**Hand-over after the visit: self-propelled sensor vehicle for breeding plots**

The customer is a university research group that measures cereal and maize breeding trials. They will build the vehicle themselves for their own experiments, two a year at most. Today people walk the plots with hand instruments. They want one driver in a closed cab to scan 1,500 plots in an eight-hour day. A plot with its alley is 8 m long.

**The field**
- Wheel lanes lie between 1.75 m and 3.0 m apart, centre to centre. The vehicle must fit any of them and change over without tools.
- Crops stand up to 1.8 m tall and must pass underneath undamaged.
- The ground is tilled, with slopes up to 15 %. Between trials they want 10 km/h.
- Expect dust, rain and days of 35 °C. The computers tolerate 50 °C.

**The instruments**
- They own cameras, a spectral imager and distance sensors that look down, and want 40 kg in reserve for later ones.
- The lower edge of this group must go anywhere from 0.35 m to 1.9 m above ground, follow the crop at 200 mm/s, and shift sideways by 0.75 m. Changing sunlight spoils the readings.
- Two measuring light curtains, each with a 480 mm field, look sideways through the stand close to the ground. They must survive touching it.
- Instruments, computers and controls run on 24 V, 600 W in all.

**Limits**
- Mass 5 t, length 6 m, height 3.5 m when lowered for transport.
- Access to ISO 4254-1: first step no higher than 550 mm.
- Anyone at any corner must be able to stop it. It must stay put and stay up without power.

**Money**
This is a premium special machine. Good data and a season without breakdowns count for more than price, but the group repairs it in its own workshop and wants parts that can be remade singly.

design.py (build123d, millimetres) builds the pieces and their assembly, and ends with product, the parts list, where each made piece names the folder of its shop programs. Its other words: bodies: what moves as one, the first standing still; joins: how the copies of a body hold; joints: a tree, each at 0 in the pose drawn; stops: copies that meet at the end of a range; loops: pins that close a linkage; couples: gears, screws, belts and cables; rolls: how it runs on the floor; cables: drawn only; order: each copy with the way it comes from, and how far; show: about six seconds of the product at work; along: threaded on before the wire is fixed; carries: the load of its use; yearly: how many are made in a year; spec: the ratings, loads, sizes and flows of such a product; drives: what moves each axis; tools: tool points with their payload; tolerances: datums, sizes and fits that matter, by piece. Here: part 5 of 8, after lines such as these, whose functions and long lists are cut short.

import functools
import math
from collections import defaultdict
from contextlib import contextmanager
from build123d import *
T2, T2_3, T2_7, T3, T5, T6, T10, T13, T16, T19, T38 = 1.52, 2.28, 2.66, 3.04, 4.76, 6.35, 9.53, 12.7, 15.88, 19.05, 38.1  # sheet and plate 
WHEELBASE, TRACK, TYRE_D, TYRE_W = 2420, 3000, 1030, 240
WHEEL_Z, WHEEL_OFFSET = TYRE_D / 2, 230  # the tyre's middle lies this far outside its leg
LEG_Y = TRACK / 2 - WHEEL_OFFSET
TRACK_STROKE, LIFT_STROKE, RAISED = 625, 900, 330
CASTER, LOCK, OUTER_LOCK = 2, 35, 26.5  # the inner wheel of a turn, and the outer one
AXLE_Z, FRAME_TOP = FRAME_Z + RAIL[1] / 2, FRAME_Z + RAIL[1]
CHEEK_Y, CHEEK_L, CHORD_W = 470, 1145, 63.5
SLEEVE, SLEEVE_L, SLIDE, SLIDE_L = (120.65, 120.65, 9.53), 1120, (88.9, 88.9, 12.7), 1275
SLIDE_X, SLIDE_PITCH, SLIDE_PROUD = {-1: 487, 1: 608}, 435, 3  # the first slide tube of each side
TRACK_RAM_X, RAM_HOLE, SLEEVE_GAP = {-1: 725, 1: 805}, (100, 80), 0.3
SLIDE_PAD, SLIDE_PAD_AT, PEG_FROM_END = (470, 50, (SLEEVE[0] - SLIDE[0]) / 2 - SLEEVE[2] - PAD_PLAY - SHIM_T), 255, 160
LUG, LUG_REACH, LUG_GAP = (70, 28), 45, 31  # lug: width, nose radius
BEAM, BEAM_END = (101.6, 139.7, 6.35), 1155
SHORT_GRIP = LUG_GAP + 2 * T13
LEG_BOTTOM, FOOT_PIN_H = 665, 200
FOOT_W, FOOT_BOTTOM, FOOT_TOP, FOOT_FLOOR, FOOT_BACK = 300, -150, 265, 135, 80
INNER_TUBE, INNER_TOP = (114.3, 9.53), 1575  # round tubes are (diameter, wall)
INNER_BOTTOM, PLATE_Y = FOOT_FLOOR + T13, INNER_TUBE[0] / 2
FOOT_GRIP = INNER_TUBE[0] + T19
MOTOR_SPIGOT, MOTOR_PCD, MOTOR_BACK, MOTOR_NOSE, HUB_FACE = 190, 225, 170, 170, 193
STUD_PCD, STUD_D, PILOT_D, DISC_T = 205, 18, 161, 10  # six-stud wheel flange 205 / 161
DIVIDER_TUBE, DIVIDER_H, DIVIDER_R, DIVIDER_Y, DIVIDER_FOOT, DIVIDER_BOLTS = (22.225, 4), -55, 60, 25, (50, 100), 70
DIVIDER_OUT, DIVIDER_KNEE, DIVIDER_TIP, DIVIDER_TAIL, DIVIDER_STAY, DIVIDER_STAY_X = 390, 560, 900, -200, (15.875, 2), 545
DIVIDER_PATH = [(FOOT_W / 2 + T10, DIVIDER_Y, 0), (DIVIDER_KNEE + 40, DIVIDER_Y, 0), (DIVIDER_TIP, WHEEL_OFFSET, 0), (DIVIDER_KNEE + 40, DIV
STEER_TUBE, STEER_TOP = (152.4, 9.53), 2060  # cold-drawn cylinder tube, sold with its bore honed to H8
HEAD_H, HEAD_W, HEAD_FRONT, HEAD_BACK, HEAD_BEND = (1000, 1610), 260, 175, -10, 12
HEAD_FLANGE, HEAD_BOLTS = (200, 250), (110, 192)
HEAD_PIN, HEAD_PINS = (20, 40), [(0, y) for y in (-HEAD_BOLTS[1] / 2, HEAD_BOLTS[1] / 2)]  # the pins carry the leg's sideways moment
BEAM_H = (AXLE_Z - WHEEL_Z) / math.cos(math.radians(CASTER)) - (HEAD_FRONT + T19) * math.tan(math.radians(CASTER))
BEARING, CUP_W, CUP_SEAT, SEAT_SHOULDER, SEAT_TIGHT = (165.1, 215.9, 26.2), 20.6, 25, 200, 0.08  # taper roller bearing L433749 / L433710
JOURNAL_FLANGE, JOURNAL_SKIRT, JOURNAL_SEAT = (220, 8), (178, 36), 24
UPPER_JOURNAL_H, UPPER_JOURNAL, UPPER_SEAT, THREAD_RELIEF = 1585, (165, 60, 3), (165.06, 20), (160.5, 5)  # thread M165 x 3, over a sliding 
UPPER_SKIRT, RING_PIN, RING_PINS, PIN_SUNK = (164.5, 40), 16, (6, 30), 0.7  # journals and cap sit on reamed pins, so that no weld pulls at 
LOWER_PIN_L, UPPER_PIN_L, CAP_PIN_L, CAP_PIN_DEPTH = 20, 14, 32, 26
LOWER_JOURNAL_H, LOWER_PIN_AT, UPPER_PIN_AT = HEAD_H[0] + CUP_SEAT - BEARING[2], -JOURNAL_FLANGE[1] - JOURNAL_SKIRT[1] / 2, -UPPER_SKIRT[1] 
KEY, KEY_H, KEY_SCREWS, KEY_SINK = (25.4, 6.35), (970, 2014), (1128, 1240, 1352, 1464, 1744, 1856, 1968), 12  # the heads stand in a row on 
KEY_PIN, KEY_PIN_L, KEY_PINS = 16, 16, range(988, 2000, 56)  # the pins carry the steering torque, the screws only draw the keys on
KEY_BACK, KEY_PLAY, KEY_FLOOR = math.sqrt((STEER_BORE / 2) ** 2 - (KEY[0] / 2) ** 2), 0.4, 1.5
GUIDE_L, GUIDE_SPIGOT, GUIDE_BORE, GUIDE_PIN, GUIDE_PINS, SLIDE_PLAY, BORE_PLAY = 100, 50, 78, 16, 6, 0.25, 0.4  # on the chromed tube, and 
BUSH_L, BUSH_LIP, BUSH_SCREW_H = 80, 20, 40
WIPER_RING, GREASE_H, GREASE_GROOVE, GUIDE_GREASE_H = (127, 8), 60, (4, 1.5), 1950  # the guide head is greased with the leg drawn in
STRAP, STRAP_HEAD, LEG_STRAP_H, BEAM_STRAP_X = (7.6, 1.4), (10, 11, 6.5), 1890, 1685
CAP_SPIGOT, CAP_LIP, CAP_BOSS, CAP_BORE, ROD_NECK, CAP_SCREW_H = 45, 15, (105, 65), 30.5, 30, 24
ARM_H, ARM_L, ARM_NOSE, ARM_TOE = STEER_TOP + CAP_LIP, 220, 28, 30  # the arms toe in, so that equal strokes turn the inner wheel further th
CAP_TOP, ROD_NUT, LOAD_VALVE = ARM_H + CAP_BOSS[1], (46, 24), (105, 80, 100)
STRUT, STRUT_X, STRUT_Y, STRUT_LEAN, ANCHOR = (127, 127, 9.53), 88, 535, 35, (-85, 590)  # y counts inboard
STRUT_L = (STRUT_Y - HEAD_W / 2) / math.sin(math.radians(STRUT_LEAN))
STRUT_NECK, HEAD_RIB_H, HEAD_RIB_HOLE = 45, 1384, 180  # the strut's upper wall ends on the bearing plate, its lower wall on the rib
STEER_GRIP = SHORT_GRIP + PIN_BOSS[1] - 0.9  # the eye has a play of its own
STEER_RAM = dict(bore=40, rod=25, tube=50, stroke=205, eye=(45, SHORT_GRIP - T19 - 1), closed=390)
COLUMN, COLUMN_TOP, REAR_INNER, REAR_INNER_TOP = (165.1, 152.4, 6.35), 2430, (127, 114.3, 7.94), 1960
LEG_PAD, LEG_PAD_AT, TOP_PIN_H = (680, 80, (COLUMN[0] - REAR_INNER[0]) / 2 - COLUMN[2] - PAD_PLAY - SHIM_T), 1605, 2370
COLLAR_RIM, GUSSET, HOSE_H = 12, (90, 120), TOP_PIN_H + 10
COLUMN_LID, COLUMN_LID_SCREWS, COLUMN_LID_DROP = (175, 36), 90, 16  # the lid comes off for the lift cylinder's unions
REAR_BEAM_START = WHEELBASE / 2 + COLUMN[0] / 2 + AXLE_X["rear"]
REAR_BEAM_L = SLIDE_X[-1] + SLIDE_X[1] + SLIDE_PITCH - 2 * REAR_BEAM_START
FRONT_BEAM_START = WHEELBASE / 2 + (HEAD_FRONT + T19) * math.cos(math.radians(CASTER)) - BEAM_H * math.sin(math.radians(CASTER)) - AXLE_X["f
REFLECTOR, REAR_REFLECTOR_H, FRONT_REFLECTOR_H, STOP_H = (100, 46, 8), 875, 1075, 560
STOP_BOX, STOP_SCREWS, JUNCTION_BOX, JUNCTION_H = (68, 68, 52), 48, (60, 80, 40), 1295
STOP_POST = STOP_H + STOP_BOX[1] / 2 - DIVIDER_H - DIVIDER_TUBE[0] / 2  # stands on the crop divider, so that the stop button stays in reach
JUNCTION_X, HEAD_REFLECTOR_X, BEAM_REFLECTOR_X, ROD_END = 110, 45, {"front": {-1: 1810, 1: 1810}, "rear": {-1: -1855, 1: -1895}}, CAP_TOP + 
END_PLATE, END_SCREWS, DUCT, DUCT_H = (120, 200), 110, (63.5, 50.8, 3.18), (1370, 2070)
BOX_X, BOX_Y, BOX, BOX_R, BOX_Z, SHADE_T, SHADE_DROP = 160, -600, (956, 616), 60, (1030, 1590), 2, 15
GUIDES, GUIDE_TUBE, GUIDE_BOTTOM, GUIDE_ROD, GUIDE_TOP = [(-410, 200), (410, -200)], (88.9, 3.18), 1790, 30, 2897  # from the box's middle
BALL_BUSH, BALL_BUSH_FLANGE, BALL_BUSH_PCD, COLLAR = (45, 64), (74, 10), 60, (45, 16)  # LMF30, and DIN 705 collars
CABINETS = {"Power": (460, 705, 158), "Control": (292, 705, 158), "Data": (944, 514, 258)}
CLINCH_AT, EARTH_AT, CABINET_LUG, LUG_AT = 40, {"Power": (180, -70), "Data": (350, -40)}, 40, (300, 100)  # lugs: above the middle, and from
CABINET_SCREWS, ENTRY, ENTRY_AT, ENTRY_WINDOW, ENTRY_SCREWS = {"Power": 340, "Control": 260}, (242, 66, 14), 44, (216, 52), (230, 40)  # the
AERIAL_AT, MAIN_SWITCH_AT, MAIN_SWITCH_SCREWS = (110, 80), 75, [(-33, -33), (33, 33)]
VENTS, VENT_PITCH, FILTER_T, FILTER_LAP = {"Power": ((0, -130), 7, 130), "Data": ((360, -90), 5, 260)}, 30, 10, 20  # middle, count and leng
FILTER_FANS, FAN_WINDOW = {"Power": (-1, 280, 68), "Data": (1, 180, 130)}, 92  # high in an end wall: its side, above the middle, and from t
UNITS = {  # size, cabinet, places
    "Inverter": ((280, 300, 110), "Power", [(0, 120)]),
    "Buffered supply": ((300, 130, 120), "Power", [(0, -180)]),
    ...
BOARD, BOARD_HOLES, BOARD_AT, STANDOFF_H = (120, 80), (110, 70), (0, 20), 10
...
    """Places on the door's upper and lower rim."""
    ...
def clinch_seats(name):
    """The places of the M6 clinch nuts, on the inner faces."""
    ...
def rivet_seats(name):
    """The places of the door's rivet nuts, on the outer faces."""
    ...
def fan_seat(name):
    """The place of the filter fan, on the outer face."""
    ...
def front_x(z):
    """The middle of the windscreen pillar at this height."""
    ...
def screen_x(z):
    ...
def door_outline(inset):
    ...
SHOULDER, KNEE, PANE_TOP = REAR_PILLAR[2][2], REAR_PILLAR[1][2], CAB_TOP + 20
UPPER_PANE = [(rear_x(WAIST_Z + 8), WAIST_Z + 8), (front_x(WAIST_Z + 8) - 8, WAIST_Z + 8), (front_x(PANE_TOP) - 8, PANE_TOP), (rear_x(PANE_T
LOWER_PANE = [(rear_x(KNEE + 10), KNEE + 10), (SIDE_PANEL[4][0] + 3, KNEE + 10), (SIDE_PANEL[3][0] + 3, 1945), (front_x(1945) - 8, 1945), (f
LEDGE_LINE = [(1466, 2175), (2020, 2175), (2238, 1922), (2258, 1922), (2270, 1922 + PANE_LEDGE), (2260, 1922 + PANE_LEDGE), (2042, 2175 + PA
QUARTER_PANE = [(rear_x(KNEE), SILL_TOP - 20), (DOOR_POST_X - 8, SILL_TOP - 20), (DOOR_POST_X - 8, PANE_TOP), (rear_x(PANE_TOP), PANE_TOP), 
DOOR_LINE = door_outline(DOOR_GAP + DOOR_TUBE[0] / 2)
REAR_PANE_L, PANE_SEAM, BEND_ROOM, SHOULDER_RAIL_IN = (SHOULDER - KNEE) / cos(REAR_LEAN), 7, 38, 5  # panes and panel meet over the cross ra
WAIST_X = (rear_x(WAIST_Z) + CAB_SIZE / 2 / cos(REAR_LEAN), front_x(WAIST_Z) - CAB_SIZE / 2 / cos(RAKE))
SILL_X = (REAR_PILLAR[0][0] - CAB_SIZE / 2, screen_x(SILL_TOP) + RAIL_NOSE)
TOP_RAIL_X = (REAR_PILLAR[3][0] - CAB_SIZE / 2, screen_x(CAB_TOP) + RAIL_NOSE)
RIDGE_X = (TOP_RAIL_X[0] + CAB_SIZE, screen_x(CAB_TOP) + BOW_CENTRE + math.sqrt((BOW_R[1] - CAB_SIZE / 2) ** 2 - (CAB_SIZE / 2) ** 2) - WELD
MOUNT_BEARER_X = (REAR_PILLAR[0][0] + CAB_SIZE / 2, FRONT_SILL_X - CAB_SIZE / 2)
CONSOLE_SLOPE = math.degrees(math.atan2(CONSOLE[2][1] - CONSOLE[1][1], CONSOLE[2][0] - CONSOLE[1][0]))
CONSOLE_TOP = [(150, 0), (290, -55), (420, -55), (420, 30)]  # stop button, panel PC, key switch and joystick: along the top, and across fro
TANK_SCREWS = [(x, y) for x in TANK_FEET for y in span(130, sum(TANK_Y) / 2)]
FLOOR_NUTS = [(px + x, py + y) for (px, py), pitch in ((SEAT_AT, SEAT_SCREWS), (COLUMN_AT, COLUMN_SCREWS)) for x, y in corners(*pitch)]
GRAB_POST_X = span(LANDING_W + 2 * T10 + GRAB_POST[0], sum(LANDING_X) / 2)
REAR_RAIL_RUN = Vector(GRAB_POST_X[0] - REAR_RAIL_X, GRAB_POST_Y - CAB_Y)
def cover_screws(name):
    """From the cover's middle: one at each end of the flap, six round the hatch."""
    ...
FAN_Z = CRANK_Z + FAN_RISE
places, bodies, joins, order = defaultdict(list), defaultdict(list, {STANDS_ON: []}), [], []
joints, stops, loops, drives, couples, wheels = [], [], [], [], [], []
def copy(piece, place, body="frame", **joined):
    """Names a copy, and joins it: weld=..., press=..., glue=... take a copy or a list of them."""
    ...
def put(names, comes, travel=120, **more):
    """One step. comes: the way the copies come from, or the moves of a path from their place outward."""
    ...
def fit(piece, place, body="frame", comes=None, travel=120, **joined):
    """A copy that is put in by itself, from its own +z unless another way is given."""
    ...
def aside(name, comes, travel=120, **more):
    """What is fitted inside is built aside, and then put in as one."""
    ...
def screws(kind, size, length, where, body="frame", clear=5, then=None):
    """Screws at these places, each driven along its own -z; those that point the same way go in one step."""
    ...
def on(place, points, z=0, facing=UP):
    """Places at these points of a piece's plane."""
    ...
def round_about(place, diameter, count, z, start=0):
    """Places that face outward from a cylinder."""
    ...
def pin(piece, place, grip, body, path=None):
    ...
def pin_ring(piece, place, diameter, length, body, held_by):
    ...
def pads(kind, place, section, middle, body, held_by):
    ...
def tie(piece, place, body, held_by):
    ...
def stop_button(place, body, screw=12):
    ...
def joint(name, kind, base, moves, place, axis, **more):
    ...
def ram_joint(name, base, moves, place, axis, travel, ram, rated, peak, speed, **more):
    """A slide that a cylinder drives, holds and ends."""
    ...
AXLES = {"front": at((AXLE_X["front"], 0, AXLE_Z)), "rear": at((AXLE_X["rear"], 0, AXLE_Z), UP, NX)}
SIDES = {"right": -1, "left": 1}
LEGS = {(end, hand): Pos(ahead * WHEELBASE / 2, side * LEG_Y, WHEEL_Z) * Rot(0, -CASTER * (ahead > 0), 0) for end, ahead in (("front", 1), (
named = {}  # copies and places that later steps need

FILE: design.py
def build_carrier(end, hand):
    """A beam on two slide tubes, MAG welded, and its cylinder. The rear carriers have their columns welded on."""
    axle, leg, body, outward = AXLES[end], LEGS[end, hand], f"{end} {hand} carrier", (0, SIDES[hand], 0)
    side = SIDES[hand] * (1 if end == "front" else -1)
    inward, anchor = (0, -side, 0), axle * Pos(TRACK_RAM_X[side], -side * (CHEEK_Y - T19 / 2 - LUG_REACH), 0)
    ram = anchor * at((0, 0, 0), (0, side, 0), UP)
    cylinder = put([copy("Track barrel", ram), copy("Track rod", ram * Pos(0, 0, TRACK_STROKE), body)], outward, 1000)
    pin("Short pin", anchor * Pos(0, 0, SHORT_GRIP / 2), SHORT_GRIP, "frame", [(0, 0, 130), (0, -SIDES[hand] * 300, 0)])
    eye = axle * Pos(TRACK_RAM_X[side], side * (LEG_Y - BEAM[0] / 2 - LUG_REACH), 0)
    with aside(body, outward, 600):
        if end == "front":
            beam, tip = fit(f"{hand.title()} front beam", axle * at((FRONT_BEAM_START, side * LEG_Y, 0), PX, UP), body), BEAM_END
        else:
            tip = REAR_BEAM_START + REAR_BEAM_L
            beam = fit("Rear beam", axle * (at((REAR_BEAM_START, -LEG_Y, 0), PX, UP) if side < 0 else at((tip, LEG_Y, 0), NX, UP)), body)
        slides = [axle * at((SLIDE_X[side] + k * SLIDE_PITCH, side * (LEG_Y + BEAM[0] / 2 + SLIDE_PROUD - SLIDE_L), 0), (0, side, 0)) for k in (0, 1)]
        tubes = [fit("Slide tube", place, body, way(place, DOWN), weld=beam) for place in slides]
        for z in (LUG_GAP / 2, -LUG_GAP / 2 - T13):
            fit("Ram lug", eye * at((0, 0, z), UP, inward), body, way(axle, inward), weld=beam)
        fit("Beam end plate", axle * at((tip, side * LEG_Y, 0), PX), body, weld=beam)
        if end == "front":
            named["flange", hand] = fit("Head flange", leg * at((HEAD_FRONT + T19, 0, BEAM_H), NX), body, weld=beam)
            tie("Beam strap", at((BEAM_STRAP_X, side * LEG_Y, AXLE_Z), PX, inward), body, beam)
        else:
            column = fit("Rear column", leg * Pos(0, 0, LEG_BOTTOM), body, PX, weld=beam)
            fit("Column collar", leg * Pos(0, 0, LEG_BOTTOM + 6), body, DOWN, weld=column)
            upright = leg * Pos(COLUMN[0] / 2 - DUCT[0] / 2 - 10, -SIDES[hand] * (COLUMN[1] + DUCT[1]) / 2, 0)
            duct = fit("Hose duct", upright * Pos(0, 0, DUCT_H[0]), body, way(axle, inward), weld=column)
            for up in (1, -1):
                y = SIDES[hand] * (BEAM[0] / 2 - 1.5 * BEAM[2] - T10 / 2) - up * T10 / 2
                fit("Column gusset", leg * at((-COLUMN[0] / 2, y, AXLE_Z - WHEEL_Z + up * BEAM[1] / 2), (0, up, 0), NX), body, outward, weld=[beam, column])
            if hand == "right":
                build_cabinet_shelf(beam, column, body)
            for h, facing in zip(DUCT_H, (DOWN, UP)):
                fit("Duct edging", upright * at((0, 0, h), facing), body, travel=20, glue=duct)
            fit("Large cable bush", leg * at((-COLUMN[0] / 2, 0, HOSE_H), NX), body, press=column)
        for place, slide in zip(slides, tubes):
            pads("Slide", place, SLIDE, SLIDE_PAD_AT, body, slide)
        fit("Round reflector", at((BEAM_REFLECTOR_X[end][SIDES[hand]], SIDES[hand] * (LEG_Y + BEAM[0] / 2), AXLE_Z), outward), body, glue=beam)
    pin("Short pin", eye * Pos(0, 0, SHORT_GRIP / 2), SHORT_GRIP, body, [(0, 0, 110), (0, -SIDES[hand] * 300, 0)])
    ram_joint(f"{end} {hand} track", "frame", body, eye, outward, (-TRACK_STROKE, 0), cylinder, 27000, 37800, 20, after={"offset": -BOX_Y})  # pulling, at 130 and 180 bar; the controller centres the module first


def build_foot(end, hand):
    """The sliding tube with its foot, MAG welded and then bored for the motor, its guides and the lift cylinder."""
    leg, body = LEGS[end, hand], f"{end} {hand} foot"
    foot = leg * Rot(0, 0, 90 - 90 * SIDES[hand])  # +y points outward
    plate = fit("Motor plate", foot * at((0, PLATE_Y, 0), PY, NX), body)
    floor = fit("Foot floor", foot * Pos(0, 0, FOOT_FLOOR), body, way(foot, NY), weld=plate)
    standing = leg * Pos(0, 0, INNER_BOTTOM)
    sliding = fit(f"{end.title()} sliding tube", standing, body, way(foot, NY), weld=floor)
    cheeks = [fit("Foot cheek", foot * at((x, 0, 0), PX), body, way(foot, NY), 160, weld=[plate, floor]) for x in (FOOT_W / 2 - T10, -FOOT_W / 2)]
    fit(f"{end.title()} foot top", foot * Pos(0, 0, FOOT_TOP), body, travel=REAR_INNER_TOP, weld=[sliding, plate, *cheeks])
    if end == "front":
        with aside(f"{hand} leg bush", way(leg), 1000):
            bush = fit("Leg bush", leg * Pos(0, 0, LEG_BOTTOM), f"{hand} steering")
            fit("Wiper ring", leg * at((0, 0, LEG_BOTTOM - BUSH_LIP + WIPER_RING[1]), DOWN), f"{hand} steering", travel=20, press=bush)
        head = fit("Guide head", leg * Pos(0, 0, INNER_TOP), body)
        for place in round_about(leg, INNER_TUBE[0] - 2 * GUIDE_PIN - 2, GUIDE_PINS, INNER_TOP - GUIDE_SPIGOT / 2, 90):
            fit("Guide pin", place, body, travel=30, press=[sliding, head])
    else:
        pads("Leg", standing, REAR_INNER, LEG_PAD_AT - INNER_BOTTOM, body, sliding)
    ram, holder = leg * at((0, 0, FOOT_PIN_H), UP, PY), f"{hand} steering" if end == "front" else f"rear {hand} carrier"
    cylinder = put([copy(f"{end.title()} lift barrel", ram, body), copy(f"{end.title()} lift rod", ram * Pos(0, 0, RAISED), holder)], way(leg), 1850)
    pin("Foot pin", foot * at((0, -PLATE_Y, FOOT_PIN_H), NY), FOOT_GRIP, body)
    ram_joint(f"{end} {hand} lift", holder, body, leg * Pos(0, 0, LEG_BOTTOM), way(leg, DOWN), (-RAISED, LIFT_STROKE - RAISED), cylinder, 40000, 56000, 30)  # at 130 and 180 bar


def build_front_leg(hand):
    """The head, MAG welded on a mandrel, and its bearing seats then bored in line; the steering tube in its two bearings; the foot; the steering cylinder."""
    leg, side, carrier, body = LEGS["front", hand], SIDES[hand], f"front {hand} carrier", f"{hand} steering"
    inward = (0, -side, 0)
    lower, upper = leg * Pos(0, 0, LOWER_JOURNAL_H), leg * at((0, 0, HEAD_H[1] - CUP_SEAT + BEARING[2]), DOWN)
    pivot, eye = Vector(ANCHOR[0], -side * ANCHOR[1], ARM_H + SHORT_GRIP), Vector(-ARM_L * cos(ARM_TOE), -side * ARM_L * sin(ARM_TOE), ARM_H + SHORT_GRIP)
    ram = leg * at(pivot - (0, 0, STEER_RAM["eye"][1] / 2 + 0.5), eye - pivot, UP)
    out = (eye - pivot).length - STEER_RAM["closed"]
    with aside(f"front {hand} leg", [way(leg, (-40, 0, 0)), (0, side * 800, 0)]):
        channel = fit("Head channel", leg * at((HEAD_FRONT, 0, sum(HEAD_H) / 2), NX, NY), carrier)
        nut_plate = fit("Head nut plate", leg * at((HEAD_FRONT - T10, 0, BEAM_H), NX), carrier, travel=200, weld=channel)
        fit("Head rib", leg * Pos(0, 0, HEAD_RIB_H), carrier, way(leg, NX), 200, weld=channel)
        plates = [fit("Bearing plate", leg * at((0, 0, h), facing), carrier, weld=channel) for h, facing in ((HEAD_H[0] + T38, DOWN), (HEAD_H[1] - T38, UP))]
        root = (STRUT_X, -side * HEAD_W / 2, ARM_H - STRUT_L * cos(STRUT_LEAN))
        strut = fit("Steering strut", leg * at(root, (0, -side * sin(STRUT_LEAN), cos(STRUT_LEAN)), (0, -side * cos(STRUT_LEAN), -sin(STRUT_LEAN))), carrier, way(leg, inward), weld=[channel, plates[1]])
        anchor = fit("Strut plate", leg * at((pivot.X, pivot.Y, ARM_H + T19 * (side > 0)), (0, 0, -side)), carrier, way(leg), weld=strut)
        fit("Pin boss", leg * at((pivot.X, pivot.Y, ARM_H), DOWN), carrier, weld=anchor)
        with aside(f"{hand} steering tube", way(leg, DOWN), 1150):
            steering = fit("Steering tube", leg * Pos(0, 0, LEG_BOTTOM), body)
            heads = {h: leg * at((-STEER_TUBE[0] / 2, 0, h), NX) for h in KEY_SCREWS}
            sunk = [leg * at(((STEER_TUBE[0] + COUNTERSUNK[5][0] - KEY_SINK) / 2, 0, h), PX) for h in KEY_SCREWS]
            for turn, kind, seats in ((0, "Socket screw", [seat for h, seat in heads.items() if h < UPPER_JOURNAL_H]), (180, "Countersunk screw", sunk)):
                face = leg * Rot(0, 0, turn)
                key = fit("Key strip", face * Pos(KEY[1] / 2 - KEY_BACK, 0, KEY_H[0]), body, travel=1100)
                screws(kind, 5, 16, seats, body)  # they hold the key while it is reamed and pinned
                put([copy("Key pin", face * at((KEY_PIN_L + PIN_SUNK - STEER_TUBE[0] / 2, 0, h), NX), body, press=[steering, key]) for h in KEY_PINS], way(face, NX), 30)
            journal = fit("Steering journal", lower, body, way(leg, DOWN), 400, glue=steering)  # both with retaining compound
            pin_ring("Lower journal pin", lower * Pos(0, 0, LOWER_PIN_AT), JOURNAL_SKIRT[0], LOWER_PIN_L, body, [journal, steering])
            threaded = fit("Threaded journal", leg * Pos(0, 0, UPPER_JOURNAL_H), body, travel=550, glue=steering)
            pin_ring("Upper journal pin", leg * Pos(0, 0, UPPER_JOURNAL_H + UPPER_PIN_AT), UPPER_SKIRT[0], UPPER_PIN_L, body, [threaded, steering])
            screws("Socket screw", 5, 16, [seat for h, seat in heads.items() if h > UPPER_JOURNAL_H], body)  # now that the journal has passed
            put([copy("Bearing cone", lower, body, press=journal), copy("Bearing cup", lower, carrier, press=plates[0])], way(leg), 1100)
        put([copy("Bearing cone", upper, body), copy("Bearing cup", upper, carrier, press=plates[1])], way(leg), 520)
        fit("Bearing nut", upper * at((0, 0, 0), DOWN), body, travel=520)
        for facing, h in ((NX, LEG_BOTTOM + GREASE_H), (PY, GUIDE_GREASE_H)):
            fit("Grease nipple", leg * at(Vector(facing) * STEER_TUBE[0] / 2 + (0, 0, h), facing), body, travel=30)
        tie("Leg strap", leg * at((0, 0, LEG_STRAP_H), UP, inward), body, steering)
        with aside(f"front {hand} foot", way(leg, DOWN), 1550):
            build_foot("front", hand)
        screws("Socket screw", 6, 16, round_about(leg, STEER_TUBE[0], 3, LEG_BOTTOM + BUSH_SCREW_H), body)
        with aside(f"{hand} leg cap", way(leg), 200):
            cap = fit("Leg cap", leg * Pos(0, 0, STEER_TOP), body)
            arm = fit("Steering arm", leg * Pos(0, 0, ARM_H) * Rot(0, 0, side * ARM_TOE), body, weld=cap)
            fit("Pin boss", leg * at((eye.X, eye.Y, ARM_H), DOWN), body, weld=arm)  # once the cap is reamed with its tube: the boss would stand in the drill's way
        screws("Hexagon bolt", 12, 30, round_about(leg, STEER_TUBE[0], 3, STEER_TOP - CAP_SCREW_H), body)  # match marks in line; finger-tight until the pins are in
        pin_ring("Cap pin", leg * Pos(0, 0, STEER_TOP - CAP_SCREW_H), STEER_TUBE[0], CAP_PIN_L, body, [cap, steering])
        fit("Rod nut", leg * Pos(0, 0, CAP_TOP), body)
        fit("Load valve", leg * Pos(0, 0, CAP_TOP + ROD_NUT[1]), body)
        cylinder = put([copy("Steering barrel", ram, f"{hand} steering barrel"), copy("Steering rod", ram * Pos(0, 0, out), f"{hand} steering rod")], way(leg))
        pin("Steering pin", leg * Pos(pivot), STEER_GRIP, carrier)
        pin("Steering pin", leg * Pos(eye), STEER_GRIP, body)
    flange = leg * at((HEAD_FRONT + T19, 0, BEAM_H), PX)
    screws("Hexagon bolt", 16, 45, on(flange, corners(*HEAD_BOLTS)), carrier)
    put([copy("Head pin", place, carrier, press=[named["flange", hand], channel, nut_plate]) for place in on(flange, HEAD_PINS, -HEAD_PIN[1])], way(flange), 60)
    outer = functools.partial(at, z=(0, side, 0), x=(-side, 0, 0))
    fit("Junction box", leg * outer((JUNCTION_X, side * HEAD_W / 2, JUNCTION_H)), carrier)
    fit("Reflector", leg * outer((HEAD_REFLECTOR_X, side * HEAD_W / 2, FRONT_REFLECTOR_H)), carrier)
    joint(f"{hand} steer", "hinge", carrier, body, lower, way(leg), range=sorted((side * LOCK, -side * OUTER_LOCK)))
    joint(f"{hand} steering barrel", "hinge", carrier, f"{hand} steering barrel", ram, way(leg))
    joint(f"{hand} steering rod", "slide", f"{hand} steering barrel", f"{hand} steering rod", ram, way(ram))
    loops.append({"between": [f"{hand} steering rod", body], "at": point(ram, (0, 0, (eye - pivot).length)), "axis": way(leg)})
    drives.append({"joint": f"{hand} steer", "by": cylinder, "rated": 1500, "peak": 1500, "speed": 18})  # at 180 bar and full lock, 2300 straight ahead. The two cylinders are in series, and the driver's wheel moves both at once


def build_rear_leg(hand):
    leg, side, carrier = LEGS["rear", hand], SIDES[hand], f"rear {hand} carrier"
    with aside(f"rear {hand} foot", DOWN, 1800):
        build_foot("rear", hand)
    outer = functools.partial(at, z=(0, side, 0), x=(-side, 0, 0))
    pin("Column pin", leg * outer((0, side * COLUMN[1] / 2, TOP_PIN_H)), COLUMN[1], carrier)
    fit("Column lid", leg * at((0, 0, COLUMN_TOP + 2 * T3), DOWN), carrier, UP)
    screws("Button screw", 5, 10, [leg * at((x, y * (COLUMN[1] / 2 + T3), COLUMN_TOP - COLUMN_LID_DROP), (0, y, 0)) for x in span(COLUMN_LID_SCREWS) for y in (-1, 1)], carrier)
    fit("Reflector", leg * outer((0, side * COLUMN[1] / 2, REAR_REFLECTOR_H)), carrier)

def build_wheel(end, hand):
    leg, side, foot, body = LEGS[end, hand], SIDES[hand], f"{end} {hand} foot", f"{end} {hand} wheel"
    outward = (0, side, 0)
    motor = leg * at((0, side * (PLATE_Y + T19), 0), outward, NX)  # the ports face the rear
    unit = put([copy("Wheel motor case", motor, foot), copy("Wheel motor hub", motor, body)], outward, 200)
    screws("Socket screw", 12, 40, on(motor, circle_of(MOTOR_PCD, 6), -T19, DOWN), foot, 200)
    middle = point(leg, (0, side * WHEEL_OFFSET, 0))
    tyre = copy("Tyre", at(middle, NY), body)  # the tread points the same way on both sides
    put([copy("Rim", motor * Pos(0, 0, WHEEL_OFFSET - PLATE_Y - T19), body), tyre], outward, 250)
    put([copy("Wheel nut", place, body) for place in on(motor, circle_of(STUD_PCD, 6), HUB_FACE + DISC_T)], outward, 40)
    hoop, seat = leg * at((0, 0, DIVIDER_H), (0, 0, side)), leg * at((FOOT_W / 2, side * DIVIDER_Y, DIVIDER_H), PX)
    with aside(f"{end} {hand} divider", way(leg, PX), 800):
        plate = fit("Divider foot", seat, foot)
        divider = fit("Crop divider", hoop, foot, way(seat), weld=plate)
        fit("Divider stay", hoop * at((DIVIDER_STAY_X, DIVIDER_Y + DIVIDER_TUBE[0] / 2, 0), PY), foot, way(leg), weld=divider)
        post = leg * Pos(0, side * DIVIDER_OUT, DIVIDER_H + DIVIDER_TUBE[0] / 2)
        face = leg * at((0, side * (DIVIDER_OUT + DIVIDER_TUBE[0] / 2), STOP_H), outward, (-side, 0, 0))
        upright = fit("Stop upright", post, foot, weld=divider)
        fit("Stop plate", face, foot, weld=upright)
        fit("Divider plug", hoop * at(DIVIDER_PATH[-1], NX), foot, press=divider)
        fit("Divider plug", post * Pos(0, 0, STOP_POST), foot, press=upright)
    screws("Socket screw", 10, 20, on(seat, [(0, h) for h in span(DIVIDER_BOLTS)], T10), foot, then=(0, -side * 300, 0))
    stop_button(face * Pos(0, 0, T6), foot)
    joint(body, "hinge", foot, body, Pos(*middle), PY)
    drives.append({"joint": body, "by": unit, "rated": 1700, "peak": 2400, "speed": 360, "brake": True})
    wheels.append([body, tyre])


def build_hood_frame(chords):
    """Bearers, deck, posts and rails are MAG welded onto the rear axle box."""
    bearers = [fit("Hood bearer", at((x, 10 - HOOD_Y, FRAME_TOP + BEARER[1] / 2), PY), comes=UP, weld=chords) for x in BEARER_X]
    with aside("engine deck", UP):
        deck = fit("Engine deck", Pos(HOOD_MIDDLE, 0, HOOD_Z), weld=bearers)
        put([copy("Engine bearer", Pos(x, 0, HOOD_Z - T19), weld=deck) for x in span(ENGINE_FEET[0], ENGINE_FEET_X)], DOWN)
        put([copy("Nut plate", place, weld=deck) for name, (middle, fixings) in DECK_UNITS.items() if name != "Battery" for place in on(Pos(*middle, HOOD_Z), fixings, 0, DOWN)], DOWN)
        fit("Earth stud", Pos(*DECK_EARTH, HOOD_Z), comes=DOWN, travel=30, press=deck)
    posts = [fit("Hood post", Pos(HOOD_MIDDLE + x, y, HOOD_FLOOR) * Rot(0, 0, turn), weld=deck) for (x, y), turn in zip(corners(*HOOD_POSTS), (180, 90, 270, 0))]
    fit("Cooler baffle", at((HOOD_X[0] + HOOD_INSET + HOOD_POST[0], 0, HOOD_FLOOR), PX), comes=UP, travel=900, weld=[deck, *posts[:2]])
    z = HOOD_POST_TOP + HOOD_RAIL[1] / 2
    rails = [fit("Hood side rail", at((HOOD_X[0] + HOOD_INSET, y, z), PX), comes=UP, weld=posts[k::2]) for k, y in enumerate(span(HOOD_POSTS[1]))]
    for x in span(HOOD_POSTS[0], HOOD_MIDDLE):
        fit("Hood cross rail", at((x, (HOOD_POST[0] - HOOD_POSTS[1]) / 2, z), PY), comes=UP, weld=rails)


def deck_unit(name):
    middle, fixings = DECK_UNITS[name]
    past_the_rails = {"Cooler pack": [(45, 0, 0), (0, 0, 1000)], "Battery": [(0, 0, 100), (0, 400, 0)], "Drive valve": [(0, 0, 50), (-60, 0, 0), (0, 0, 1000)], "Oil tank": [(0, 0, 400), (0, -15, 0), (0, 0, 600)]}
    named[name] = fit(name, Pos(*middle, HOOD_FLOOR), comes=past_the_rails.get(name, UP), travel=1000)
    screws("Hexagon bolt", 8, 20, on(Pos(*middle, HOOD_FLOOR), fixings, 6), clear=950)


def build_power_unit():
    fit("Hatch edging", Pos(sum(HATCH_X) / 2, sum(HATCH_Y) / 2, HOOD_FLOOR), travel=1000, glue="Engine deck-1")
    fit("Earth tag", Pos(*DECK_EARTH, HOOD_FLOOR), travel=1000)
    fit("Nut M6", Pos(*DECK_EARTH, HOOD_FLOOR + 1), travel=1000)
    for name in list(DECK_UNITS)[:2]:
        deck_unit(name)
    feet = [Pos(ENGINE_FEET_X + x, y, HOOD_FLOOR) for x, y in corners(*ENGINE_FEET)]
    put([copy("Engine mount", place) for place in feet], UP, 1000)
    with aside("engine", UP, 1000):
        fit("Diesel engine", Pos(ENGINE_X, 0, CRANK_Z))
        pump = at((ENGINE_X, 0, CRANK_Z), PX)
        fit("Drive pump", pump)
        screws("Socket screw", 12, 35, on(pump, [(x, 0) for x in span(PUMP_BOLTS)], 16), then=(0, 0, 300))
        fit("Gear pump", pump * Pos(0, 0, PUMP_L))
        screws("Socket screw", 10, 30, on(pump, [(x, 0) for x in span(GEAR_PUMP_BOLTS)], PUMP_L + 12))
    screws("Hexagon bolt", 12, 25, [place * Pos(0, 0, MOUNT[1] + 10) for place in feet], clear=900)
    front = DECK_UNITS["Cooler pack"][0][0] + COOLER[0] / 2 + FAN_BOX[1]
    for hand, side in SIDES.items():
        half = at((front, 0, FAN_Z), NX, (0, side, 0))
        with aside(f"{hand} fan guard", (0, side, 0), 600):
            guard = fit("Fan guard", half)
            fit("Fan shroud", half * Pos(0, 0, front - ENGINE_X + FAN_BACK), weld=guard)
        screws("Button screw", 6, 10, [half * at((COOLER[1] / 2 + T2, y, FAN_BOX[1] + FAN_BOX_LAP / 2), PX) for y in span(FAN_BOX_SCREWS)])
    for name in list(DECK_UNITS)[2:]:
        deck_unit(name)
    fit("Battery fuse", places["Battery"][0] * Pos(BATTERY_POSTS[0] / 2, BATTERY_POSTS[1], BATTERY[2] + 2), travel=800, clamp=named["Battery"])
    stack = fit("Exhaust stack", Pos(*STACK_AT, STACK_Z[0]), travel=400, clamp=named["Silencer"])
    middle, reach = sum(PANEL_Z) / 2, [(size + HOOD_POST[0]) / 2 for size in HOOD_POSTS]
    for name, piece, facing, posts, cover in (("right", "Hood side", NY, 0, "flap"), ("left", "Hood service side", PY, 0, "hatch"), ("front", "Hood front", PX, 1, None), ("rear", "Hood grille", NX, 1, None)):
        place = at((HOOD_MIDDLE + facing[0] * reach[0], facing[1] * reach[1], middle), facing, Vector(UP).cross(Vector(facing)))
        with aside(f"{name} hood panel", [way(place, (0, 0, 15)), (0, 0, 1000)]):
            sheet = fit(piece, place)
            if cover:
                opening = place * Pos(*HOOD_COVERS[cover][1], 0)
                put([copy("Clinch nut M5", seat, press=sheet) for seat in on(opening, cover_screws(cover), 0, DOWN)], way(place, DOWN), 20)
        screws("Button screw", 5, 10, on(place, [(x, z - middle) for x in span(HOOD_POSTS[posts]) for z in PANEL_SCREW_Z], T2))
        if cover:
            fit(f"Hood {cover}", opening * Pos(0, 0, T2))
            seats = on(opening, cover_screws(cover), 2 * T2)
            if cover == "hatch":  # it opens on the running engine, so it takes a tool
                screws("Button screw", 5, 10, seats)
            else:
                put([copy("Thumb screw", seat) for seat in seats], facing, 20)
    top = Pos(HOOD_MIDDLE, 0, HOOD_TOP + T2_3)
    with aside("hood lid", UP, 400):
        lid = fit("Hood lid", top * Rot(180, 0, 0))
        fit("Cowl", at((COWL[2][0], 0, HOOD_TOP + T2_3 + COWL[1][1]), DOWN), comes=UP, weld=lid)
    screws("Button screw", 5, 10, on(top, corners(HOOD_POSTS[0] - 200, HOOD_POSTS[1])))
    fit("Rain cap", Pos(*STACK_AT, STACK_Z[1]), clamp=stack)


LUG_Y, LUG_Z = SHELF_Y[1] - LUG_AT[1], SHELF_Z + T6 + CABINETS["Control"][1] / 2 + LUG_AT[0]


def build_cabinet_shelf(beam, column, body):
    stubs = [fit("Shelf stub", Pos(x, 26 - LEG_Y, AXLE_Z + BEAM[1] / 2), body, weld=beam) for x in STUB_X]
    fit("Cabinet shelf", Pos(sum(SHELF_X) / 2, SHELF_Y[1], SHELF_Z), body, weld=stubs)
    fit("Cabinet lug", at((-WHEELBASE / 2 - COLUMN[0] / 2, LUG_Y, LUG_Z), NX), body, weld=column)


def fill_cabinet(name, place, body):
    case = fit(f"{name} cabinet", place, body)
    if name == "Power":
        fit("Cabinet lug", place * at((CABINETS[name][0] / 2, *LUG_AT), PX), body, weld=case)
    for seat in clinch_seats(name):
        fit("Clinch nut M6", place * seat, body, [way(place * seat, (0, 0, 20)), way(place, (0, 0, 280))], press=case)
    for seat in rivet_seats(name):
        fit("Rivet nut", place * seat, body, travel=20, press=case)  # set with a rivet tool
    if name in EARTH_AT:
        earth = place * Pos(*EARTH_AT[name], 0)
        fit("Earth stud", earth, body, way(place, DOWN), 30, press=case)
        fit("Earth tag", earth * Pos(0, 0, T2_7), body, travel=280)
        fit("Nut M6", earth * Pos(0, 0, T2_7 + 1), body, travel=280)
    if name in FILTER_FANS:
        fit("Filter fan", place * fan_seat(name), body, travel=80, snap=case)
    for unit, (_, home, where) in UNITS.items():
        for x, y in where if home == name else ():
            fit(unit, place * Pos(x, y, T2_7), body, travel=280)
            screws("Button screw", 5, 10, on(place * Pos(x, y, 0), unit_screws(unit), 0, DOWN), body)


def shut_cabinet(name, place, body):
    face = place * at((0, 0, CABINETS[name][2] + 2 * T2), DOWN, NX)
    with aside(f"{name.lower()} door", way(place), 60):
        door = fit(f"{name} door", face, body)
        if name == "Power":
            fit("Cabinet flap", face * at((0, CABINETS[name][1] / 2 - 88, 0), DOWN), body, weld=door)
        if name in VENTS:
            fit(f"{name} filter", face * Pos(*VENTS[name][0], T2), body, glue=door)
    screws("Button screw", 5, 12, [place * spot for spot in door_screws(name)], body)


def build_rear_cabinets(body="rear right carrier"):
    """They stand on the shelf, and are tied to each other and to the column at the top."""
    for name, x in CABINET_X.items():
        width, height, _ = CABINETS[name]
        place = at((x, SHELF_Y[1], SHELF_Z + T6 + height / 2), NY)
        with aside(f"{name.lower()} cabinet", UP, 1200):
            fill_cabinet(name, place, body)
            if name == "Control":
                board = place * Pos(*BOARD_AT, T2_7)
                put([copy("Board standoff", spot, body) for spot in on(board, corners(*BOARD_HOLES))], NY, 200)
                screws("Button screw", 3, 6, on(board, corners(*BOARD_HOLES), -T2_7, DOWN), body)
                fit("Valve driver board", board * Pos(0, 0, STANDOFF_H), body, travel=200)
                screws("Button screw", 3, 6, on(board, corners(*BOARD_HOLES), STANDOFF_H + 1.6), body, 200)
            else:
                fit("Aerial", place * at((AERIAL_AT[0], height / 2, AERIAL_AT[1]), PY), body)
                switch = place * at((-width / 2, 0, MAIN_SWITCH_AT), NX, UP)
                fit("Main switch", switch, body)
                screws("Socket screw", 6, 25, on(switch, MAIN_SWITCH_SCREWS, 14), body, 40)
        screws("Socket screw", 6, 16, [at((sx, SHELF_Y[1] - CLINCH_AT, SHELF_Z), DOWN) for sx in span(CABINET_SCREWS[name], x)], body, then=(0, 250, 0))
        if name == "Power":
            fit("Large cable bush", at((x, SHELF_Y[1] - 60, SHELF_Z), DOWN), body, [(0, 0, -15), (0, 250, 0)], press="Cabinet shelf-1")
        else:
            entry = at((x, SHELF_Y[1] - ENTRY_AT, SHELF_Z), DOWN)
            fit("Cable entry", entry, body, [(0, 0, -15), (0, 250, 0)])
            screws("Socket screw", 5, 20, on(entry, corners(*ENTRY_SCREWS), ENTRY[2]), body, then=(0, 250, 0))
            screws("Socket screw", 6, 12, [place * at((side * (width / 2 - T2_7), *LUG_AT), (-side, 0, 0)) for side in (-1, 1)], body, then=(0, -200, 0))
        shut_cabinet(name, place, body)


def build_landing(floor, sill, door_post, pillar):
    """Rails, hangers, step and grab posts are MAG welded to the cab. The door is opened from the ladder, and the raised ladder shuts the way out."""
    (y, z), rails, hangers, posts = LADDER_HINGE, [], [], []
    for x, post_x, inward in zip(LANDING_X, GRAB_POST_X, (1, -1)):
        rails.append(fit("Landing rail", at((x + inward * CAB_SIZE / 2, CAB_Y, FLOOR_TOP + CAB_SIZE / 2), PY), travel=700, weld=[floor, sill]))
        hangers.append(fit("Ladder hanger", at((x - T10 * (inward > 0), *HANGER[0]), PX), comes=(-inward, 0, 0), weld=rails[-1]))
        foot = Pos(post_x, GRAB_POST_Y, GRAB_POST_Z[0])
        posts.append(fit("Grab post", foot, comes=(-inward, 0, 0), weld=hangers[-1]))
        for z_end, facing in ((0, DOWN), (GRAB_POST_Z[1] - GRAB_POST_Z[0], UP)):
            fit("Post plug", foot * at((0, 0, z_end), facing), press=posts[-1])
    for level, height in (("knee", KNEE_RAIL_Z), ("hand", HAND_RAIL_Z)):
        fit("Rear guard rail", at((REAR_RAIL_X, CAB_Y, height), REAR_RAIL_RUN, Vector(UP).cross(REAR_RAIL_RUN)), comes=PX, weld=[door_post, posts[0]])
        fit(f"Front {level} rail", Pos(front_x(height), CAB_Y, height), comes=PX, weld=[pillar, posts[1]])
    step = fit("Ladder step", at((LANDING_X[0], y - (STILE_W + RUNG[0]) / 2, STEP_Z), PX), comes=DOWN, weld=hangers)
    fit("Latch boss", at((LANDING_X[0] - T10, y, z + LATCH_RISE), NX), weld=hangers[0])
    named["ladder stops"] = {0: rails[0], 180: step}


def build_ladder(body="ladder"):
    """TIG welded in aluminium, 3 kg. It stands latched for work; a pull on the knob frees it, and it is swung out and down by hand."""
    y, z = LADDER_HINGE
    with aside(body, PY, 300):
        stile = fit("Ladder stile", at((LANDING_X[0] + STILE_PLAY, y, z), PX), body)
        rungs = [fit("Ladder rung", at((LANDING_X[0] + STILE_PLAY + T10, y, z + s), PX), body, weld=stile) for s in RUNGS]
        fit("Ladder stile", at((LANDING_X[1] - STILE_PLAY - T10, y, z), PX), body, weld=rungs)
    for x, inward in zip(LANDING_X, (PX, NX)):
        fit("Shoulder screw", at((x, y, z), inward), travel=40)
    seat = at((LANDING_X[0] - PLUNGER[1], y, z + LATCH_RISE), NX)
    latch = put([copy("Latch body", seat), copy("Latch pin", seat, "ladder latch")], NX, 50)
    joint("ladder latch", "slide", "frame", "ladder latch", seat, NX, range=[0, PLUNGER_PIN[1]])
    joint("ladder", "hinge", "frame", body, Pos(LANDING_X[0], y, z), NX, range=[0, 180], after={"ladder latch": PLUNGER_PIN[1]}, holds_by=[latch[1], stile])
    stops.extend({"joint": "ladder latch", "at": end, "between": latch} for end in (0, PLUNGER_PIN[1]))
    stops.extend({"joint": "ladder", "at": end, "between": [stile, other]} for end, other in named["ladder stops"].items())

def build_cab():
    """The frame is MAG welded on its floor; the panes are bonded with polyurethane, and the roof is screwed on."""
    side_view = lambda outline, y: at((outline[0][0], y, outline[0][1]), NY)
    across = lambda x, z: at((x, CAB_SIZE / 2 - PILLAR_Y, z), PY)
    mounts = [Pos(x, y, FRAME_TOP + T19) for x in CAB_MOUNT_X for y in span(2 * CHEEK_Y)]
    put([copy("Rubber mount", place) for place in mounts], UP)
    with aside("cab", [(0, 0, 30), (1500, 0, 0)]):
        floor = fit("Cab floor", Pos(SILL_X[0] - 6, 0, FLOOR_Z))
        put([copy("Nut plate", at((x, y, FLOOR_Z), DOWN), weld=floor) for x, y in FLOOR_NUTS], DOWN)
        sills, rears, fronts, tops = {}, {}, {}, {}
        for side in (-1, 1):
            y = side * PILLAR_Y
            sills[side] = fit("Cab sill", at((SILL_X[0], y, FLOOR_TOP + CAB_SIZE / 2), PX), comes=UP, weld=floor)
            rears[side] = fit("Rear pillar", Pos(REAR_PILLAR[0][0], y, SILL_TOP), weld=sills[side])
            fronts[side] = fit("Front pillar", Pos(FRONT_FOOT, y, SILL_TOP) * Rot(0, RAKE, 0), weld=sills[side])
            tops[side] = fit("Cab top rail", at((TOP_RAIL_X[0], y, CAB_TOP + CAB_SIZE / 2), PX), comes=UP, weld=[rears[side], fronts[side]])
            arm = fit("Mirror arm", Pos(front_x(MIRROR_Z) + 8, side * CAB_Y, MIRROR_Z) * Rot(0, 0, 90 - 90 * side), comes=(0, side, 0), weld=fronts[side])
            named["arm", side] = arm
            fit("Weld nut", at(point(places["Front pillar"][-1], (8, side * CAB_SIZE / 2, (HEADLAMP_Z - SILL_TOP) / cos(RAKE))), (0, side, 0)), weld=fronts[side])
            named["lamp", side] = places["Weld nut"][-1] * Pos(0, 0, WELD_NUT[1])
        sleepers = [fit("Cab cross rail", across(x, FLOOR_TOP + CAB_SIZE / 2), comes=UP if x > 2000 else NX, weld=[floor, *sills.values()]) for x in (REAR_PILLAR[0][0], FRONT_SILL_X)]
        put([copy("Mount bearer", Pos(MOUNT_BEARER_X[0], y, FLOOR_TOP), weld=[floor, *sleepers]) for y in span(2 * CHEEK_Y)], UP)
        rails = [fit("Cab cross rail", across(x + forward, z), comes=NX, weld=list(rears.values())) for (x, _, z), forward in zip(REAR_PILLAR[1:3], (0, SHOULDER_RAIL_IN))]
        header = fit("Cab cross rail", across(REAR_PILLAR[3][0], CAB_TOP + CAB_SIZE / 2), comes=UP, weld=list(tops.values()))
        ridge = fit("Ridge rail", at((RIDGE_X[0], 0, CAB_TOP + CAB_SIZE / 2), PX), comes=UP, weld=header)
        fit("Screen bow", Pos(screen_x(SILL_TOP) + BOW_AHEAD, 0, FLOOR_TOP + CAB_SIZE / 2), comes=PX, weld=[floor, *sills.values()])
        bow = fit("Screen bow", Pos(screen_x(CAB_TOP) + BOW_AHEAD, 0, CAB_TOP + CAB_SIZE / 2), comes=PX, weld=[ridge, *tops.values()])
        post = fit("Door post", Pos(DOOR_POST_X, PILLAR_Y, SILL_TOP), comes=PY, weld=[sills[1], tops[1]])
        waist = fit("Waist rail", at((WAIST_X[0], WAIST[0] / 2 - CAB_Y, WAIST_Z), PX, UP), comes=NY, weld=[rears[-1], fronts[-1]])
        fit("Window rail", Pos(WINDOW_RAIL_LINE[0][0], WAIST[0] / 2 - CAB_Y, WAIST_Z + WAIST[0] / 2), comes=NY, weld=waist)
        decks = [fit("Roof deck", at((ROOF_X[0], 0, DECK_Z + T2 * (side < 0)), (0, 0, side)), comes=UP, weld=[tops[side], header, ridge, bow]) for side in (-1, 1)]
        fit("Visor", at((ROOF_X[1] - 5, 0, DECK_Z - VISOR_H / 2), NX), comes=PX, weld=decks)
        with aside("side panel", NY):
            ledge = fit("Pane ledge", side_view(LEDGE_LINE, T3 - CAB_Y))
            fit("Side panel", side_view(SIDE_PANEL, -CAB_Y), weld=[ledge, sills[-1], rears[-1], fronts[-1]])
        fit("Rear panel", at((SILL_X[0], 0, FLOOR_TOP), NX, NY), weld=[*rears.values(), rails[0]])
        console = at((CONSOLE[1][0], sum(CONSOLE_Y) / 2, CONSOLE[1][1]), (sin(CONSOLE_SLOPE), 0, -cos(CONSOLE_SLOPE)), (cos(CONSOLE_SLOPE), 0, sin(CONSOLE_SLOPE)))
        with aside("console", [(0, 0, 70), (0, 400, 0), (1200, 0, 0)]):
            outer = fit("Console side", side_view(CONSOLE, CONSOLE_Y[0] + T2_7), weld=floor)
            slope = Vector(CONSOLE[3][0] - CONSOLE[4][0], 0, CONSOLE[3][1] - CONSOLE[4][1])
            bands = [fit("Console top", console, comes=PY, weld=outer), fit("Console front", at((CONSOLE[4][0], sum(CONSOLE_Y) / 2, CONSOLE[4][1]), slope.cross(Vector(PY)), slope), comes=PY, weld=outer)]
            fit("Console pad", console * Pos(0, 0, T2_7), comes=PY, travel=250, weld=bands[0])
            put([copy("Clinch nut M5", at((x, CONSOLE_Y[0] + T2_7, z), PY), press=outer) for x, z in LID_SCREWS], PY, 250)
            with aside("inner console side", PY):
                inner = fit("Console side", side_view(CONSOLE, CONSOLE_Y[1]), weld=[*bands, floor])
                put([copy("Clinch nut M5", at((x, CONSOLE_Y[1] - T2_7, z), NY), press=inner) for x, z in LID_SCREWS], NY)
            for y, side in zip(CONSOLE_Y, (-1, 1)):
                fit("Console lid", side_view(CONSOLE_LID, y + T2_7 * (side > 0)), comes=(0, side, 0))
                screws("Button screw", 5, 10, [at((x, y + side * T2_7, z), (0, side, 0)) for x, z in LID_SCREWS])
        rebate = side_view(door_outline(0), CAB_Y - DOOR_TUBE[0] - DOOR_SEAL[1])
        strike = fit("Door strike", rebate, comes=PY, weld=[fronts[1], post, sills[1], tops[1]])
        hinges = [Pos(DOOR_POST_X + CAB_SIZE / 2 + DOOR_GAP / 2, CAB_Y + HINGE_OUT, z) for z in HINGE_Z]
        pivots = put([copy("Hinge post half", place, weld=post) for place in hinges], PY)
        build_landing(floor, sills[1], post, fronts[1])
        door_seal = fit("Door seal", rebate * Pos(0, 0, -DOOR_SEAL[1] - SEAL_SQUEEZE), comes=[(0, 20, 0), (6, 0, 0), (0, 100, 0), (0, 0, 1700)], glue=strike)  # after the cab's last weld, and its paint
        with aside("door", [(0, 0, 52), (100, 100, 0), (0, 1200, 0)], turn={"at": point(hinges[0]), "axis": list(UP), "angle": 85}):  # it is hung standing open
            door = fit("Door frame", at((DOOR_LINE[0][0], CAB_Y - DOOR_TUBE[0] / 2, WAIST_Z), NY), "door")
            knuckles = put([copy("Hinge door half", place, "door", weld=door) for place in hinges], PY)
        stops.extend([{"joint": "door", "at": 0, "between": [door, door_seal]}, {"joint": "door", "at": 90, "between": [pivots[-1], knuckles[-1]]}])
        put([copy("Rail plug", at((x, side * PILLAR_Y, z + CAB_SIZE / 2), PX), press=rail) for x, z, pair in ((SILL_X[1], FLOOR_TOP, sills), (TOP_RAIL_X[1], CAB_TOP, tops)) for side, rail in pair.items()], PX, 20)

        on_console = lambda k: console * at((CONSOLE_TOP[k][0], -CONSOLE_TOP[k][1], 0), DOWN)
        lead_out = console * at((*CONSOLE_EXIT, 0), DOWN)
        fit("Small cable bush", lead_out, comes=[way(lead_out, (0, 0, 20)), (0, 400, 0), (1200, 0, 0)], press=bands[0])
        fit("Small cable bush", Pos(ROOF_EXIT[0], -ROOF_EXIT[1], DECK_Z + T2), press=decks[0])
        put([copy("Large cable bush", at((x, y, FLOOR_Z), DOWN), press=floor) for x, y in (CONSOLE_ENTRY, ROOF_ENTRY)], DOWN)
        stop_button(on_console(0), "frame", 16)
        for k, piece in enumerate(("Panel PC", "Key switch", "Joystick"), 1):
            fit(piece, on_console(k), comes=[way(on_console(k), (0, 0, 20)), (0, 400, 0), (1200, 0, 0)])
        for piece, middle, pitch in (("Seat", SEAT_AT, SEAT_SCREWS), ("Steering column", COLUMN_AT, COLUMN_SCREWS)):
            fit(piece, Pos(*middle, FLOOR_TOP), comes=[(0, 0, 70), (1400, 0, 0)])
            screws("Hexagon bolt", 8, 20, on(Pos(*middle, FLOOR_TOP), corners(*pitch), 6), clear=70, then=(1400, 0, 0))
        back = Vector(-cos(REAR_LEAN), 0, -sin(REAR_LEAN))
        fit("Lower rear pane", at(Vector(REAR_PILLAR[2]) + back * CAB_SIZE / 2, back, PY), glue=list(rears.values()))
        fit("Upper rear pane", at((TOP_RAIL_X[0], 0, (PANE_TOP + SHOULDER - PANE_SEAM) / 2), NX), glue=[*rears.values(), header])
        fit("Roof blower", Pos(ROOF_UNIT_X, 0, DECK_Z + T2))
        screws("Button screw", 6, 10, on(Pos(ROOF_UNIT_X, 0, DECK_Z), corners(*BLOWER_SCREWS), 0, DOWN), clear=100)
        fit("Satellite antenna", Pos(ROOF_UNIT_X + 480, 230, DECK_Z + T2), glue=decks[1])
        with aside("fuel tank", NY, 300):  # TIG welded and leak-tested
            middle = sum(TANK_Y) / 2
            wall = fit("Tank side", side_view(TANK, TANK_Y[1]))
            bottom = fit("Tank bottom", Pos(TANK[1][0], middle, TANK[1][1]), comes=NY, weld=wall)
            top = fit("Tank top", at((TANK[0][0], middle, TANK[0][1]), DOWN), comes=UP, weld=[wall, bottom])
            fit("Tank side", side_view(TANK, TANK_Y[0] + T3), weld=[bottom, top])
            for x in TANK_FEET:
                fit("Tank foot", Pos(x, middle, FLOOR_TOP), comes=DOWN, weld=bottom)
            outlet = at((*TANK_OUTLET, TANK[1][1]), DOWN, PY)
            fit("Tank socket", outlet, weld=bottom)
            for piece, where in (("Return pipe", TANK_RETURN), ("Tank breather", TANK_VENT)):
                seat = at((*where, TANK[0][1]), UP, NX)
                fit("Tank socket", seat, weld=top)
                fit(piece, seat * Pos(0, 0, TANK_SOCKET[1]), travel=STAND_PIPE + 10)
            filler = Pos(FILLER_X, middle - FILLER_IN, TANK[0][1]) * Rot(0, -FILLER_LEAN, 0) * Rot(0, 0, 180)
            neck = fit("Filler neck", filler, weld=top)
            fit("Filler cap", filler * Pos(0, 0, FILLER_L), press=neck)
        screws("Hexagon bolt", 8, 16, [at((x, y, FLOOR_Z), DOWN) for x, y in TANK_SCREWS])
        fit("Fuel cock", outlet * Pos(0, 0, TANK_SOCKET[1]))
    for piece, z in (("Mount sleeve", 0), ("Rebound cushion", CUSHION[1] + MOUNT_GRIP), ("Mount washer", CUSHION[1] + MOUNT_GRIP + REBOUND)):
        put([copy(piece, place * Pos(0, 0, z)) for place in mounts], UP, 100)
    screws("Hexagon bolt", 16, 100, [place * Pos(0, 0, CUSHION[1] + MOUNT_GRIP + REBOUND + T5) for place in mounts], clear=70)
    pane = fit("Door pane", side_view(DOOR_LINE, CAB_Y - DOOR_TUBE[0]), "door", [(0, -30, 0), (0, -30, -10), (1200, 0, 0)], glue=door)
    spindle, inside = at((DOOR_HANDLE[0], CAB_Y - DOOR_TUBE[0], DOOR_HANDLE[1]), PY), [(0, -40, 0), (600, 0, 0)]
    lock = put([copy("Lock rose", spindle, "door", glue=pane), copy("Door handle", spindle, "door handle")], PY)  # a nut behind the glass holds the rose
    tongue = fit("Door tongue", spindle * Pos(0, 0, -TONGUE_AT - T6), "door handle", inside)
    fit("Washer", spindle * at((0, 0, -TONGUE_AT - T6), DOWN), "door handle", inside)
    screws("Socket screw", 6, 16, [spindle * at((0, 0, -TONGUE_AT - T6 - WASHER[2]), DOWN)], "door handle", then=inside[1])
    joint("door", "hinge", "frame", "door", hinges[0], UP, range=[0, 90], after={"door handle": 90}, holds_by=[tongue, fronts[1]])
    joint("door handle", "hinge", "door", "door handle", spindle, NY, range=[0, 90], holds_by=lock)
    stops.extend({"joint": "door handle", "at": end, "between": lock} for end in (0, 90))
    under_visor = [(47, 0, 0), (0, 0, -30), (400, 0, 0)]
    seal = fit("Screen seal", Pos(screen_x(SILL_TOP), 0, SILL_TOP), comes=under_visor, glue=list(fronts.values()))
    fit("Windscreen", Pos(screen_x(SILL_TOP + SEAL_GAP) + SEAL_T, 0, SILL_TOP + SEAL_GAP), comes=under_visor, glue=seal)
    upper = fit("Upper side pane", side_view(UPPER_PANE, -CAB_Y), glue=[rears[-1], fronts[-1], tops[-1]])
    put([copy("Pane knob", at((x, -CAB_Y - GLASS, KNOB_Z), NY), glue=upper) for x in KNOB_X], NY)  # each is screwed to a nut behind the glass
    fit("Lower side pane", side_view(LOWER_PANE, -CAB_Y), glue=[rears[-1], fronts[-1], ledge])
    fit("Quarter pane", side_view(QUARTER_PANE, CAB_Y + GLASS), comes=[(0, 10, 0), (-60, 0, 0), (0, 120, 0)], glue=[rears[1], post])
    for side in (-1, 1):
        bracket = places["Mirror arm"][side > 0]
        fit("Mirror", Pos(*point(bracket, MIRROR_PATH[2])[:2], MIRROR_H) * Rot(0, 0, 25 * side), comes=DOWN, travel=400, clamp=named["arm", side])
        fit("Arm plug", bracket * at(MIRROR_PATH[2], DOWN), press=named["arm", side])
        fit("Head lamp", named["lamp", side])
    hanging = [Pos(x, side * y, DECK_Z) for x, y in ROOF_LAMPS for side in (-1, 1)]
    for piece, place in [*[("Work lamp", place) for place in hanging], ("Wiper", Pos(*WIPER_AT, DECK_Z))]:
        fit(piece, place, comes=[(0, 0, -95), (400, 0, 0)])
        fit("Nut M8", place * Pos(0, 0, T2))
    with aside("roof", UP):
        roof = fit("Roof", Pos(ROOF_X[0], 0, DECK_Z + T2 + GLUE_LINE))  # it stands on its blocks
        put([copy("Roof block", at((x, side * ROOF_SCREW_Y, DECK_Z + T2 + ROOF_BLOCK[0] / 2), (0, side, 0), UP), glue=roof) for x in ROOF_BLOCK_X for side in (-1, 1)], DOWN)
    screws("Button screw", 6, 16, [at((x, side * ROOF_SCREW_Y, DECK_Z), DOWN) for x in ROOF_BLOCK_X for side in (-1, 1)])


def stop_collar(place, travel, body="measuring box"):
    fit("Stop collar", place, body, travel=travel)
    screws("Set screw", 8, 8, [place * at((GUIDE_ROD / 2 + 8, 0, COLLAR[1] / 2), PX)], body)
